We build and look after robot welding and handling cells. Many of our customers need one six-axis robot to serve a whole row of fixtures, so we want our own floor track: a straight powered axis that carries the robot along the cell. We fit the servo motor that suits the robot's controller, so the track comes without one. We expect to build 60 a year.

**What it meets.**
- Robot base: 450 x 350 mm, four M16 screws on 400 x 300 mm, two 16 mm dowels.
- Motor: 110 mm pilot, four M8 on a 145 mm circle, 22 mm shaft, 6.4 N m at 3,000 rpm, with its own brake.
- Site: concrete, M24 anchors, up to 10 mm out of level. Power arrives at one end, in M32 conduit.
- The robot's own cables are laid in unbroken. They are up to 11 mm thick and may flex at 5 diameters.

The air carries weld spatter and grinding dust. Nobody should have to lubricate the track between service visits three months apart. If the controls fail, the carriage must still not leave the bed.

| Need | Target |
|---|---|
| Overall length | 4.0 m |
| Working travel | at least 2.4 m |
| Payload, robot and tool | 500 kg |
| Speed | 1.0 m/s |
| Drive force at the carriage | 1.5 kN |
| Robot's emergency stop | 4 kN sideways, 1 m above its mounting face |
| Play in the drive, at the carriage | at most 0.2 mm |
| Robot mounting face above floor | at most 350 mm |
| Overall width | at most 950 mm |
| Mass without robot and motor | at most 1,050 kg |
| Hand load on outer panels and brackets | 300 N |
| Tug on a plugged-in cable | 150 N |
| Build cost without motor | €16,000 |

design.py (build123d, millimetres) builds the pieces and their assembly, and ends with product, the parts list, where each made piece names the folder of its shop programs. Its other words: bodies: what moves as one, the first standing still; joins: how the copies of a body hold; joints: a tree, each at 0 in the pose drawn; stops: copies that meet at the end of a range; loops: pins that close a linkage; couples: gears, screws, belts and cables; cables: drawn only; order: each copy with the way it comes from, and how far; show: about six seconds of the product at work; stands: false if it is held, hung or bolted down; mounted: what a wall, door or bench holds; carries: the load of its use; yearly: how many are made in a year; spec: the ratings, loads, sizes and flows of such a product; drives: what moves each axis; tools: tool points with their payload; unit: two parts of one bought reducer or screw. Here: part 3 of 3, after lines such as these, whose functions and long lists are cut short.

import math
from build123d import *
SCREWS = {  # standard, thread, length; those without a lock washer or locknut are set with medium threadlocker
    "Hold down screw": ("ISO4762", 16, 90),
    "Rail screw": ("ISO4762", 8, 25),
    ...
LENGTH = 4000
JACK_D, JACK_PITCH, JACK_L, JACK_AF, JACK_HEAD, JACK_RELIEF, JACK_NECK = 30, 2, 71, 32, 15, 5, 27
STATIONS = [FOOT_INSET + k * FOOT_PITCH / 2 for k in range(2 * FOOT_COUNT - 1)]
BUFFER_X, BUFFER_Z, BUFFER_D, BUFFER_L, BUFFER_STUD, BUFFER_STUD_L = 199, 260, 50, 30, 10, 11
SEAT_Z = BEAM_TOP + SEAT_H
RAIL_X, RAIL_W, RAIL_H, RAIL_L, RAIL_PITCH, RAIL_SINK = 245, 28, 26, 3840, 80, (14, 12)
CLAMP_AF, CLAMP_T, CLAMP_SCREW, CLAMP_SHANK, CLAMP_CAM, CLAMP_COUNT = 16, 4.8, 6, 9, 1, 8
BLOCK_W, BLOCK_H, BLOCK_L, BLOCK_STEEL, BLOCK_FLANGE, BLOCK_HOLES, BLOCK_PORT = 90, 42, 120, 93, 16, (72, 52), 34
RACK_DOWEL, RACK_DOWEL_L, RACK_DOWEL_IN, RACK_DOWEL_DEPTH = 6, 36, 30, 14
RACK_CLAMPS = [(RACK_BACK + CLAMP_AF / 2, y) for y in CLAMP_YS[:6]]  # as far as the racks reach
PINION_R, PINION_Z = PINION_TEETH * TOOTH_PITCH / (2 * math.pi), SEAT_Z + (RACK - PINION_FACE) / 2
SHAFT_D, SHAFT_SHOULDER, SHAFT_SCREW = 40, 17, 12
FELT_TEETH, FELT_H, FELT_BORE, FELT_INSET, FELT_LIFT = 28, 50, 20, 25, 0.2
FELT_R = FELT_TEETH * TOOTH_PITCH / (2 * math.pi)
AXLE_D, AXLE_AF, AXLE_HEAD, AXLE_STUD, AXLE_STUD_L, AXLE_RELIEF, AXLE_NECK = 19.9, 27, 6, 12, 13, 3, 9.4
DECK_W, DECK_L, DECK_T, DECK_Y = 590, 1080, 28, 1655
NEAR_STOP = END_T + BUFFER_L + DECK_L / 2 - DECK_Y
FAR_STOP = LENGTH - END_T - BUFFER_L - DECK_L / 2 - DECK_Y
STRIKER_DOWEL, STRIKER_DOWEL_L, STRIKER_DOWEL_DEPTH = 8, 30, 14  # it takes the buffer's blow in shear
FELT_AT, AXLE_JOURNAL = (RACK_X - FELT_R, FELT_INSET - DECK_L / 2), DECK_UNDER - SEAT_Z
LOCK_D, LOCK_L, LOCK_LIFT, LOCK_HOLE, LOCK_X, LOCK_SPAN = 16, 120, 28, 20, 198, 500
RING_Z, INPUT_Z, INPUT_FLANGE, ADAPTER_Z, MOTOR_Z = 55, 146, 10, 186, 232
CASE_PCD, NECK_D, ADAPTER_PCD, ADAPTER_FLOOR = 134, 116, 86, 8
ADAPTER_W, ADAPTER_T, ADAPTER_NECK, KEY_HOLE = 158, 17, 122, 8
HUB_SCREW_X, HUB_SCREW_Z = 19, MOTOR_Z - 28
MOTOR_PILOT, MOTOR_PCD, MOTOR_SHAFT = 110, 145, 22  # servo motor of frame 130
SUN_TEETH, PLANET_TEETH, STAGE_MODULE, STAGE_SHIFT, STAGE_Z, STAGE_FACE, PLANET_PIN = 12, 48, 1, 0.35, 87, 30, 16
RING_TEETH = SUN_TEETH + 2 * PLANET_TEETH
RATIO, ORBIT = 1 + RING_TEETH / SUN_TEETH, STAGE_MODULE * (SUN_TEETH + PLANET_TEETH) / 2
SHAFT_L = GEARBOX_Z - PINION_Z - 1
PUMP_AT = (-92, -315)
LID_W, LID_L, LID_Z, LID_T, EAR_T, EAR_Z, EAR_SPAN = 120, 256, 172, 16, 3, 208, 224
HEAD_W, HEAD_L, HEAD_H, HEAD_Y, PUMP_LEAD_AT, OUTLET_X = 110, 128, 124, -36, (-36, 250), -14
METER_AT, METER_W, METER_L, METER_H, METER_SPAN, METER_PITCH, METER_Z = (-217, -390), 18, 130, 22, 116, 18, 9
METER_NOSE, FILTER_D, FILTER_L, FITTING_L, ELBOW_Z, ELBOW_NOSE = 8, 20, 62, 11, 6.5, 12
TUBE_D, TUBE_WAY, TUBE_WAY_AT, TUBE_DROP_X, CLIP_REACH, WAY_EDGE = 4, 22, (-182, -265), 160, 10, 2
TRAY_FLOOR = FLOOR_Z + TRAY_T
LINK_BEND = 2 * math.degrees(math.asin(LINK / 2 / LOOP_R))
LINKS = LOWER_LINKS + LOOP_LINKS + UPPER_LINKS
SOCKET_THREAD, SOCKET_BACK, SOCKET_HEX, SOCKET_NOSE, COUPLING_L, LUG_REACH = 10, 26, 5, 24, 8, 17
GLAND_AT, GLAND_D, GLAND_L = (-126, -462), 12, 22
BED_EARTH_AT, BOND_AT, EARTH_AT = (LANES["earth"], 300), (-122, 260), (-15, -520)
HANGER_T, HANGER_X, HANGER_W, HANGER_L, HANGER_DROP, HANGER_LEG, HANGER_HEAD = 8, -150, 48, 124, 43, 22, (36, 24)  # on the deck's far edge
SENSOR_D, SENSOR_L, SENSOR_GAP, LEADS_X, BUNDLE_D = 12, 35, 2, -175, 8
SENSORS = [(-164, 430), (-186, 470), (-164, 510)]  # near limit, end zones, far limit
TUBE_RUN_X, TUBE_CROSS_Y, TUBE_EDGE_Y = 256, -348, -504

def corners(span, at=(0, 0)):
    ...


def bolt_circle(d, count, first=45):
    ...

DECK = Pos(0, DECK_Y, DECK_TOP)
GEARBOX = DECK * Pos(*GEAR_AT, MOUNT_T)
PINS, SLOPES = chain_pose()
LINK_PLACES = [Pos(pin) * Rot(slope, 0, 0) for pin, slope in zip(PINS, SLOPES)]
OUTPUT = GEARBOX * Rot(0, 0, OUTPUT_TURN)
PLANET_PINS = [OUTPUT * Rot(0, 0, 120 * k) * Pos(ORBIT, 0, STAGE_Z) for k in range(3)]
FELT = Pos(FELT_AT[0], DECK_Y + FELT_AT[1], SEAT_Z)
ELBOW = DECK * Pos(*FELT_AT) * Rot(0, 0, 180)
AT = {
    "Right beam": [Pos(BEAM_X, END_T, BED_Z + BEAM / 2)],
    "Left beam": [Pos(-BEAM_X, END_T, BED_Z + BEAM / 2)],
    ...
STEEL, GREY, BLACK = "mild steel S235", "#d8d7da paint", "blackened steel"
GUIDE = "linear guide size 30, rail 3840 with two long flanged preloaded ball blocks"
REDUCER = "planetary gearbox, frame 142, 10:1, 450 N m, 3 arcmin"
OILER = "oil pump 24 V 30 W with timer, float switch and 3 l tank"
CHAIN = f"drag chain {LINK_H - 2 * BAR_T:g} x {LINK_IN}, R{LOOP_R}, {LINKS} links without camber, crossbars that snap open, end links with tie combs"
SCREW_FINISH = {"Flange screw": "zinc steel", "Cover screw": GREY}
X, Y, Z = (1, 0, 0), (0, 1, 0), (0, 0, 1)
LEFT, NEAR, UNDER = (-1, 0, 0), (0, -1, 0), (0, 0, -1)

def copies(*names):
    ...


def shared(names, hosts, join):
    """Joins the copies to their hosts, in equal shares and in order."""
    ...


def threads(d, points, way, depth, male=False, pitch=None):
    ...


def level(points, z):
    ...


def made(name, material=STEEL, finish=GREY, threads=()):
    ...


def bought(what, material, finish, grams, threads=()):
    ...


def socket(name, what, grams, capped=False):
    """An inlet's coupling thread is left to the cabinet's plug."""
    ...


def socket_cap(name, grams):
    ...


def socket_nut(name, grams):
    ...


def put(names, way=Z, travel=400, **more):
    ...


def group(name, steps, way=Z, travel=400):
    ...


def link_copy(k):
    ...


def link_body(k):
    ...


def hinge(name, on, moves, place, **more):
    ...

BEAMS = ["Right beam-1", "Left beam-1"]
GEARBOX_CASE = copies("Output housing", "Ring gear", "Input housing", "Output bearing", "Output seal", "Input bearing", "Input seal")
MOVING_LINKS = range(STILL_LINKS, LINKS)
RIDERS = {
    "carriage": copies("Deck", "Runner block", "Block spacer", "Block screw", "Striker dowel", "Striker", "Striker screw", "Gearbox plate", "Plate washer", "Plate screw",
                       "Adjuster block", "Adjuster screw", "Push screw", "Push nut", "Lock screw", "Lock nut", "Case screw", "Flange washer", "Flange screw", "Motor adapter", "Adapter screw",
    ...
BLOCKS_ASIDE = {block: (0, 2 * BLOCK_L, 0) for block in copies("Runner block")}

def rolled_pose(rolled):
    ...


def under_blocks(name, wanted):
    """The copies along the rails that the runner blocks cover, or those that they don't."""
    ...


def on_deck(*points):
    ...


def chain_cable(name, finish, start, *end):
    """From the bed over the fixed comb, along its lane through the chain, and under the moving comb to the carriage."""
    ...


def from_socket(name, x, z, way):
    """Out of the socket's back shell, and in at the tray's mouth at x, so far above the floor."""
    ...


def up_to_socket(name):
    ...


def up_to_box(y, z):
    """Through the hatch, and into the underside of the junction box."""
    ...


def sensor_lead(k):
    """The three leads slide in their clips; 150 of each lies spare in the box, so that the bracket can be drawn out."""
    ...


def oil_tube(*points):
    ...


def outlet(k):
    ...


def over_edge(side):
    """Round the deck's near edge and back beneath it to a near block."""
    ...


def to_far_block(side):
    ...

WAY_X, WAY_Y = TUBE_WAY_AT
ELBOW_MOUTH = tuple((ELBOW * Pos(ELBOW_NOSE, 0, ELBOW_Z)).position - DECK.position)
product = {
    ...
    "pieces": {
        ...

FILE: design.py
        **made("Adjuster block", finish="zinc steel"),
        **made("Pinion spacer", "steel C45", BLACK),
        **made("End washer", "steel C45", BLACK),
        **made("Felt axle", "steel C45", BLACK, threads(AXLE_STUD, [(0, 0, AXLE_JOURNAL + AXLE_RELIEF)], Z, AXLE_STUD_L - AXLE_RELIEF, True)),
        **made("Pump bracket"),
        **made("Sensor bracket", finish="zinc steel"),
        "Rail": bought(GUIDE, "steel", "steel", 17200),
        "Runner block": bought(GUIDE, "steel", "steel", 1440, threads(10, level(corners(BLOCK_HOLES), BLOCK_H), UNDER, BLOCK_FLANGE)
                               + threads(6, [(0, -BLOCK_L / 2, BLOCK_PORT)], Y, 8)),
        "Rail clamp": bought("eccentric hexagon clamp M6, 16 across flats, 3.5 kN", "brass", "brass", 9, threads(CLAMP_SCREW, [(0, 0, 0)], UNDER, CLAMP_SHANK, True)),
        "Rail cap": bought("cap C8 for the screw holes of a size 30 rail", "acetal (POM)", "grey plastic", 0.6),
        "Rack": bought("helical rack module 2, right hand, 24 x 24 x 2000, teeth induction-hardened to 50 HRC and ground", "steel", BLACK, 8200),
        "Short rack": bought("helical rack module 2, right hand, 24 x 24 x 1000, teeth induction-hardened to 50 HRC and ground", "steel", BLACK, 4100),
        "Pinion": bought("helical pinion module 2, 30 teeth, left hand, bore 40 with keyway, case-hardened, flanks ground to quality 6", "steel", "steel", 610),
        "Felt gear": bought(f"felt oiling pinion module 2, {FELT_TEETH} teeth, left hand, {FELT_H} wide, bore {FELT_BORE}", "felt", "#e8c4a8 felt", 50),
        "Buffer": bought(f"polyurethane buffer {BUFFER_D} x {BUFFER_L} with M10 stud, 40 J", "TPU", "#f09a14 plastic", 110, threads(BUFFER_STUD, [(0, 0, 0)], UNDER, BUFFER_STUD_L, True)),
        "Output housing": bought(REDUCER, "aluminium", "aluminium", 2200),
        "Ring gear": bought(REDUCER, "steel", "black paint", 5100, threads(6, level(bolt_circle(CASE_PCD, 8, 22.5), INPUT_Z), UNDER, 14)),
        "Input housing": bought(REDUCER, "aluminium", "aluminium", 1200, threads(6, level(bolt_circle(ADAPTER_PCD, 4), ADAPTER_Z), UNDER, 15)),
        "Output bearing": bought(REDUCER, "steel", "steel", 370),
        "Output seal": bought(REDUCER, "rubber NBR", "#b5482a rubber", 30),
        "Input bearing": bought(REDUCER, "steel", "steel", 155),
        "Input seal": bought(REDUCER, "rubber NBR", "#b5482a rubber", 12),
        "Planet carrier": bought(REDUCER, "steel", "steel", 3600, threads(SHAFT_SCREW, [(0, 0, -SHAFT_L)], Z, 28)),
        "Needle bearing": bought(REDUCER, "steel", "steel", 25),
        "Planet": bought(REDUCER, "steel", "steel", 320),
        "Sun shaft": bought(REDUCER, "steel", "steel", 900, threads(6, [(HUB_SCREW_X, 1, HUB_SCREW_Z)], Y, 18)),
        "Motor adapter": bought("adapter flange, register 70 H7, pilot 110, four M8 on 145", "aluminium", "aluminium", 1300,
                                threads(8, level(bolt_circle(MOTOR_PCD, 4), MOTOR_Z - ADAPTER_Z), UNDER, ADAPTER_T - 1)),
        "Key": bought("parallel key DIN 6885 A 12 x 8 x 40", "steel", "steel", 28),
        "Pump head": bought(OILER, "aluminium", "#c9c6c9 paint", 2300),
        "Pump panel": bought(OILER, "PC", "#2c4a68 plastic", 20),
        "Pump tank": bought(OILER, "PC", "clear #2f74c0 plastic", 420),
        "Distributor": bought("oil metering distributor, five outlets for 4 mm tube", "aluminium", "aluminium", 160,
                              threads(10, [(0, -METER_L / 2, METER_H / 2 + 1)], NEAR, 8, True, 1)),
        "Oil filter": bought("oil line filter M10 x 1", "aluminium", "#d0381c paint", 45, threads(10, [(0, 0, 0)], Z, 10, pitch=1)),
        "Oil fitting": bought("straight fitting M6 for 4 mm tube", "brass", "brass", 7, threads(6, [(0, 0, 0)], UNDER, 6, True)),
        "Oil elbow": bought("swivel elbow fitting M6 for 4 mm tube", "brass", "nickel", 10, threads(6, [(0, 0, 0)], UNDER, 6, True)),
        "Tube clip": bought("P-clip for 4 mm tube", "steel", "zinc steel", 2),
        "Cable clip": bought("lined P-clip for 8 mm", "steel", "zinc steel", 4),
        "Fixed chain end": bought(CHAIN, "PA6-GF30", "black plastic", 280),
        "Inner link": bought(CHAIN, "PA6-GF30", "black plastic", 335),
        "Outer link": bought(CHAIN, "PA6-GF30", "black plastic", 305),
        "Moving chain end": bought(CHAIN, "PA6-GF30", "black plastic", 180),
        "Junction box": bought("junction box 64 x 58 x 34 with lid, 8 terminals 24 V 4 A and membrane entries in one side", "PC", "grey plastic", 90),
        "Sensor": bought("inductive sensor M12 x 35, 24 V PNP, normally closed, 4 mm range", "brass", "nickel", 25, threads(SENSOR_D, [(0, 0, 0)], Z, SENSOR_L, True, 1)),
        "Power socket": socket("motor", "8 pins, 630 V 28 A", 110),
        "Signal socket": socket("encoder", "12 pins, 60 V 3.6 A", 50),
        "IO socket": socket("io", "8 pins, A-coded, 30 V 2 A", 35),
        "Power outlet": socket("motor", "8 finger-safe sleeves, 630 V 28 A", 115, capped=True),
        "Signal outlet": socket("encoder", "12 finger-safe sleeves, 60 V 3.6 A", 52, capped=True),
        "Power cap": socket_cap("motor", 20),
        "Signal cap": socket_cap("encoder", 13),
        "Power nut": socket_nut("motor", 6),
        "Socket nut": socket_nut("io", 4),
        "Earth lug": bought("ring terminal M5, 4 mm2", "copper", "zinc steel", 2),
        "Gland": {"bought": "GLAND M12"},
        "Jack nut": bought("thin nut ISO 8675 M30 x 2", "steel", BLACK, 110, threads(JACK_D, [(0, 0, 0)], Z, 15, pitch=JACK_PITCH)),
        "Plate washer": {"bought": "ISO7089 M12"},
        "Flange washer": bought("wedge lock washer M10, 16.6 x 2", "steel", "zinc steel", 2),
        "End lock washer": bought("wedge lock washer M12, 19.5 x 2", "steel", "zinc steel", 3),
        "Rack dowel": bought(f"dowel pin DIN 7979 D, {RACK_DOWEL} m6 x {RACK_DOWEL_L}, with an M4 thread to draw it", "steel", "steel", 7),
        "Striker dowel": {"bought": f"ISO2338 {STRIKER_DOWEL}x{STRIKER_DOWEL_L}"},
        "Clinch nut": {"bought": "CLINCH M6"},
        "Push screw": {"bought": "ISO4017 M8x50"},
        "Push nut": {"bought": "ISO4032 M8"},
        "Lock screw": bought(f"hexagon screw ISO 4017 M{LOCK_D} x {LOCK_L}, class 8.8, threaded to the head", "steel", "zinc steel", 210,
                             threads(LOCK_D, [(0, 0, 0)], UNDER, LOCK_L, True)),
        "Lock nut": {"bought": f"ISO4035 M{LOCK_D}"},
        "Sensor nut": {"bought": "ISO4035 M12x1"},
        **{name: {"bought": f"{standard} M{d}x{length}", "finish": SCREW_FINISH.get(name, BLACK if standard == "ISO4762" else "zinc steel")}
           for name, (standard, d, length) in SCREWS.items()},
    },
    # The chain's first 18 links never leave the tray and count with the bed
    "bodies": {"bed": BEAMS, **RIDERS, **{link_body(k): [link_copy(k)] for k in MOVING_LINKS}},
    "joins": [  # MAG fillet welds; the floor sheet is stitched
        *[[member, beam, "weld"] for member in copies("Cross member", "End plate", "Floor sheet") for beam in BEAMS],
        *[join for name in ("Rail pad", "Foot plate", "Gusset") for join in shared(copies(name), BEAMS, "weld")],
        *shared(copies("Rack pad"), BEAMS[:1], "weld"),
        *shared(copies("Cross member", "End plate"), copies("Floor sheet"), "weld"),
        *[[member, copies("Foot plate")[foot], "weld"] for k, member in enumerate(copies("Cross member")) for foot in (k, -1 - k)],
        *shared(copies("Gusset"), copies("Foot plate"), "weld"),
        *shared(copies("Rail cap"), copies("Rail"), "press"),
        *shared(copies("Rack dowel"), copies("Rack", "Short rack"), "press"),  # m6 in H7, a tap fit in rack and pad
        *shared(copies("Striker dowel"), copies("Deck"), "press"),
        *shared(copies("Clinch nut"), copies("Pump bracket"), "press"),
    ],
    "joints": [
        {"name": "travel", "type": "slide", "on": "bed", "moves": "carriage", "at": (RAIL_X, DECK_Y, SEAT_Z + RAIL_H), "axis": Y, "range": [NEAR_STOP, FAR_STOP]},
        hinge("pinion", "carriage", "output", GEARBOX),
        hinge("motor hub", "carriage", "input", AT["Input bearing"][0]),
        *[hinge(f"planet {k + 1}", "output", f"planet {k + 1}", pin) for k, pin in enumerate(PLANET_PINS)],
        hinge("felt gear", "carriage", "oiler", FELT),
        *[hinge(f"chain {k}", link_body(k - 1), link_body(k), LINK_PLACES[k], axis=X, limp=True,
                range=[SLOPES[k - 1] - SLOPES[k], SLOPES[k - 1] - SLOPES[k] + LINK_BEND]) for k in MOVING_LINKS],
    ],
    "loops": [{"between": [link_body(LINKS - 1), "carriage"], "at": tuple(PINS[-1]), "axis": X}],
    "stops": [{"joint": "travel", "at": end, "between": [f"Striker-{striker}", f"Buffer-{buffer}"]}
              for end, striker, buffer in ((NEAR_STOP, 1, 1), (NEAR_STOP, 4, 2), (FAR_STOP, 3, 3), (FAR_STOP, 2, 4))],
    "couples": [
        {"follows": "pinion", "drive": "motor hub", "ratio": 1 / RATIO, "between": ["Planet carrier-1", "Sun shaft-1"], "unit": True},
        # The pinion and the felt gear run on to the short rack too
        {"follows": "travel", "drive": "pinion", "ratio": -math.radians(PINION_R), "between": ["Rack-1", "Pinion-1"]},
        {"follows": "felt gear", "drive": "travel", "ratio": -1 / math.radians(FELT_R), "between": ["Felt gear-1", "Rack-1"]},
        *[{"follows": f"planet {k + 1}", "drive": "pinion", "ratio": -RING_TEETH / PLANET_TEETH, "between": [copy, "Planet carrier-1"], "unit": True}
          for k, copy in enumerate(copies("Planet"))],
    ],
    # Supplies, all from the robot's cabinet to the sockets on the bed:
    #   400 V three-phase from the servo amplifier, which limits it to 5 A, and to 15 A for a second: M23 socket, then the motor cable,
    #     7 x 0.75 mm2, screened, to the deck's M23 outlet. Their shells are on the earth core. Both outlets are capped until the motor is plugged in.
    #   24 V DC, 1 A, from the amplifier's brake output: two cores of the motor cable, for the motor's holding brake.
    #   5 V DC, 0.2 A, from the amplifier's feedback input: M17 socket, then the encoder cable, to the deck's M17 outlet.
    #   24 V DC, 1.4 A, fused at 2 A in the cabinet: M12 socket, then the I/O cable, 7 x 0.5 mm2, to the junction box. From there the pump lead
    #     feeds the pump (1.3 A) and brings back its float switch, and three leads reach the sensors (10 mA each), one controller input each.
    #   Earth: the site's bond goes to the screw in the bed's floor, and 4 mm2 runs from the bed to the deck; the seats are masked from paint.
    # The robot's own cables are laid in unbroken on site: in at the end plate's opening, along two compartments (33 and 73 wide, 45 high)
    # and up through the hatch. The loop is 7.5 diameters of the track's motor cable, and takes chain cables of 12.5 at 5 diameters.
    # The stop buttons and gate switches are the cabinet's: they and the sensors stop the motor, then take its torque off and close the brake.
    # Loaded, and with the rotor counted as 120 kg, 800 kg move: 400 J at 1 m/s. The middle sensor sees a zone flag over the last 260 before the
    # buffers, and its near edge is home. In a zone the cabinet allows 0.4 m/s, and stops the axis if it is faster: from 1 m/s, at rated torque
    # or on the brake (2 kN) and 50 ms late, in 250. The limits trip 60 before the buffers, where a stop from 0.4 m/s takes 52. Unbraked,
    # 0.4 m/s is 64 J; two buffers take 80 J in 18, which leaves 12 for the tubes and the sensor bracket. They don't take a runaway at full speed.
    "cables": [
        chain_cable("motor", "black rubber", from_socket("motor", -89, 62, (0.45, 0.83, -0.33)), (-62, -290, -58, NEAR), *up_to_socket("motor")),
        chain_cable("encoder", "black rubber", from_socket("encoder", -79, 13, (0.35, 0.93, -0.12)), (-26, -286, -52, NEAR), *up_to_socket("encoder")),
        chain_cable("io", "black rubber", from_socket("io", -89, 18, (0.45, 0.88, -0.12)), (-64, -230, -42, (-0.3, -0.95, 0.1)), *up_to_box(-259, -12)),
        chain_cable("earth", "green rubber", [((BED_EARTH_AT[0], BED_EARTH_AT[1] + LUG_REACH, TRAY_FLOOR + 3), Y)],
                    (EARTH_AT[0], -260, -46, NEAR), (EARTH_AT[0], -350, -46, NEAR), (EARTH_AT[0], -420, -DECK_T - 3, NEAR),
                    (EARTH_AT[0], EARTH_AT[1] + LUG_REACH, -DECK_T - 3, NEAR)),
        *[sensor_lead(k) for k in range(len(SENSORS))],
        {"d": 5, "finish": "dark grey rubber", "through": on_deck(  # pump lead
            (PUMP_AT[0] + PUMP_LEAD_AT[0], PUMP_AT[1] + HEAD_Y - HEAD_L / 2 - GLAND_L, PUMP_LEAD_AT[1], NEAR), (-132, -458, 228, UNDER), (-146, -458, 140, UNDER),
            (*GLAND_AT, 10, UNDER), (*GLAND_AT, -DECK_T - GLAND_L, UNDER), (GLAND_AT[0], GLAND_AT[1] + 19, -69, Y), (GLAND_AT[0], -396, -33, Y),
            (GLAND_AT[0], -384, -33, Y), (GLAND_AT[0], -350, -38, Y), (GLAND_AT[0], -305, -38, Y), (-96, -275, -38, X), (-90, -275, -38, X), *up_to_box(-275, -18))},
        # Nylon oil tubes: from the pump to the filter, and from the distributor to the four blocks and the felt gear.
        oil_tube((PUMP_AT[0] + OUTLET_X, PUMP_AT[1] - LID_L / 2 - 6, LID_Z + LID_T / 2, NEAR), (-100, -467, 160, UNDER), (-90, -469, 40, UNDER), (-118, -484, 12, LEFT),
                 (METER_AT[0] + FILTER_D / 2 + 5, METER_AT[1] - (METER_L + FILTER_L) / 2, METER_H / 2 + 1, LEFT)),
        oil_tube(outlet(0), (-185, -446, 4, NEAR), *over_edge(-1)),
        oil_tube(outlet(1), (-174, -440, 3, NEAR), (-135, TUBE_EDGE_Y - 7, 3, X), (30, TUBE_EDGE_Y - 7, 3, X), (*ELBOW_MOUTH, X)),
        oil_tube(outlet(2), (-166, -435, 3, NEAR), (-128, TUBE_EDGE_Y, 3, X), (TUBE_DROP_X - 25, TUBE_EDGE_Y, 3, X), *over_edge(1)),
        oil_tube(outlet(3), (-174, -340, 8, Y), (WAY_X + 4, WAY_Y - 16, 8, Y), (WAY_X + 4, WAY_Y, -8, UNDER), (WAY_X + 4, WAY_Y, -17, UNDER),
                 (WAY_X + 4, WAY_Y - 16, -DECK_T - 4, NEAR), (WAY_X + 4, TUBE_CROSS_Y + 30, -DECK_T - 3, NEAR), (WAY_X + 34, TUBE_CROSS_Y, -DECK_T - 3, X),
                 (TUBE_RUN_X - 40, TUBE_CROSS_Y, -DECK_T - 3, X), (TUBE_RUN_X, TUBE_CROSS_Y + 40, -DECK_T - 3, Y), *to_far_block(1)),
        oil_tube(outlet(4), (WAY_X - 4, -336, 8, Y), (WAY_X - 4, WAY_Y - 16, 8, Y), (WAY_X - 4, WAY_Y, -8, UNDER), (WAY_X - 4, WAY_Y, -17, UNDER),
                 (WAY_X - 20, WAY_Y, -DECK_T - 4, LEFT), *to_far_block(-1)),
    ],
    "drives": [],  # a bare axis: the motor is the customer's
    "tools": [{"on": "Deck-1", "at": tuple(DECK.position), "payload_kg": 500}],
    "carries": [{"on": ["Deck-1"], "newtons": 4900}],
    "stands": False,
    "mounted": copies("Floor plate"),  # two of the site's M24 anchors hold each to the concrete
    "order": [
        {"put": ["Right beam-1"]},
        put("Cross member", LEFT), put("Left beam", LEFT), put("Floor sheet"),
        put(["End plate-1"], NEAR), put(["End plate-2"], Y),
        put("Rack pad"), put("Rail pad"),
        put("Foot plate", UNDER), put("Gusset"),
        # Levelling
        put("Floor plate", UNDER), put("Jack nut"), put("Jack screw"), put("Hold down screw"),
        # Guides and rack
        *group("master guide", [{"put": ["Rail-1", "Runner block-3", "Runner block-4"]}]),
        *group("second guide", [{"put": ["Rail-2", "Runner block-1", "Runner block-2"]}]),
        *[step for name in ("Rail clamp", "Rail screw", "Rail cap")
          for step in (put(under_blocks(name, False)), put(under_blocks(name, True), aside=BLOCKS_ASIDE))],
        put("Oil fitting", NEAR, 30),
        # The racks are set parallel to the right rail, and their joint to pitch with a mating rack; the dowels' holes are reamed after that
        put("Rack"), put("Short rack"), put(copies("Rail clamp")[-len(RACK_CLAMPS):]), put("Rack screw"), put("Rack dowel"),
        put(copies("Buffer")[:2], Y, 30), put(copies("Buffer")[2:], NEAR, 30),
        # Tray, chain and flags
        put("Sensor flag"), put("Zone flag"), put("Flag screw"),
        put("Chain tray"), put("Tray screw"),
        *group("bulkhead", [{"put": ["Socket bracket-1"]}, put(copies("Power socket", "Signal socket", "IO socket"), NEAR), put(copies("Power nut", "Socket nut"), Y)]),
        put("Socket bracket screw"), put(["Earth lug-1"]), put(copies("Earth screw")[::2]),
        {"group": "chain", "steps": [{"put": copies("Fixed chain end", "Inner link", "Outer link", "Moving chain end")},
                                     put("Chain carrier"), put("Moving end screw", UNDER, 30)]},
        put(["@chain"]), put("Fixed end screw"),
        # The deck, fitted out from below
        put("Block spacer"),
        *group("deck", [
            {"put": ["Deck-1"]}, put("Striker dowel", UNDER), put("Striker", UNDER), put("Striker screw", UNDER),
            put("Gland", UNDER), put(["Earth lug-2"], UNDER), put(["Earth screw-2"], UNDER),
            put(copies("Tube clip")[:-1], UNDER), put("Cable clip", UNDER), put(copies("Clip screw")[:-1], UNDER),
            *group("oiler", [{"put": ["Felt axle-1"]}, put("Felt gear")], UNDER), put("Oil elbow")]),
        put("Block screw"),
        put("Carrier screw"),  # at the near end, where the chain's end rests 40 under its place; one hand holds the carrier up by its tongue
        {"group": "sensors", "steps": [{"put": ["Sensor bracket-1"]}, put("Sensor", UNDER), put(copies("Sensor nut")[:3]), put(copies("Sensor nut")[3:], UNDER)]},
        {"put": ["@sensors"], "path": [(0, 0, -15), (0, 2 * HANGER_L, 0), (0, 0, 400)]},
        put("Sensor bracket screw", Y, 30),
        # The drive is lowered clear of the rack, then pushed into mesh
        # The gearbox comes with its case and hub screws fitted
        {"group": "drive", "steps": [
            {"put": GEARBOX_CASE + copies("Planet carrier", "Needle bearing", "Planet", "Sun shaft")},
            put("Case screw"), put("Hub screw", tuple(AT["Hub screw"][0].z_axis.direction)),
            put("Gearbox plate", UNDER), put("Flange washer"), put("Flange screw"), put("Motor adapter"), put("Adapter screw"),
            put("Pinion spacer", UNDER), put("Key", tuple(OUTPUT.x_axis.direction)), put("Pinion", UNDER), put("End washer", UNDER),
            put("End lock washer", UNDER), put("End screw", UNDER)]},
        {"put": ["@drive"], "path": [(-5, 0, 0), (0, 0, 400)]},
        put("Plate washer"), put("Plate screw"),
        *group("adjuster", [{"put": ["Adjuster block-1"]}, put("Push nut", LEFT), put("Push screw", LEFT)]), put("Adjuster screw"),
        put(copies("Power outlet", "Signal outlet")), put(copies("Power cap", "Signal cap")),
        # Oiling
        *group("distributor", [{"put": ["Distributor-1"]}, put("Oil filter", NEAR)]), put("Distributor screw"),
        put(copies("Tube clip")[-1:]), put(copies("Clip screw")[-1:]),
        *group("pump bracket", [{"put": ["Pump bracket-1"]}, put("Clinch nut", X), put("Junction box", X), put("Box screw", X)]), put("Bracket screw"),
        put(copies("Pump head", "Pump panel", "Pump tank")), put("Pump screw", LEFT),
        put("Lock nut"), put("Lock screw"),
        # Covers
        {"put": ["Right cover-1"], "path": [(20, 0, 0), (0, 0, 400)]}, put(copies("Cover screw")[:len(STATIONS)], X),
        {"put": ["Left cover-1"], "path": [(-20, 0, 0), (0, 0, 400)]}, put(copies("Cover screw")[len(STATIONS):], LEFT),
        put("Conduit shelf", X), put("Shelf screw", X),
    ],
    "spec": {"grams": 926000, "size": [None, LENGTH, None], "volts": 24, "watts": 30,
             "flows": [{"of": "oil", "bar": 0.5, "bore": 2, "in": tuple((ELBOW * Pos(ELBOW_NOSE - 2, 0, ELBOW_Z)).position),
                        "out": tuple((FELT * Pos(AXLE_D / 2 - 1, 0, FELT_H / 2)).position)}],
             "work": [{"drive": "motor hub", "by": "motor", "out": "travel", "travel": 2 * math.pi * PINION_R / RATIO, "newtons": 1500, "rated": 6400}],
             "loads": [{"on": "Deck-1", "newtons": 4900, "way": UNDER, "at": tuple(DECK.position)}, {"joint": "pinion", "newton_metres": 48},
                       # The robot's emergency stop: 4 kN across the bed, 1 m above the deck
                       {"on": "Deck-1", "newtons": 4000, "way": X, "at": tuple((DECK * Pos(0, 0, 1000)).position)}]},
    "show": [{"move": rolled_pose(k / 4), "seconds": 0.07, "steady": True} for k in [*range(1, 21), *range(19, -25, -1), *range(-23, 1)]],
}
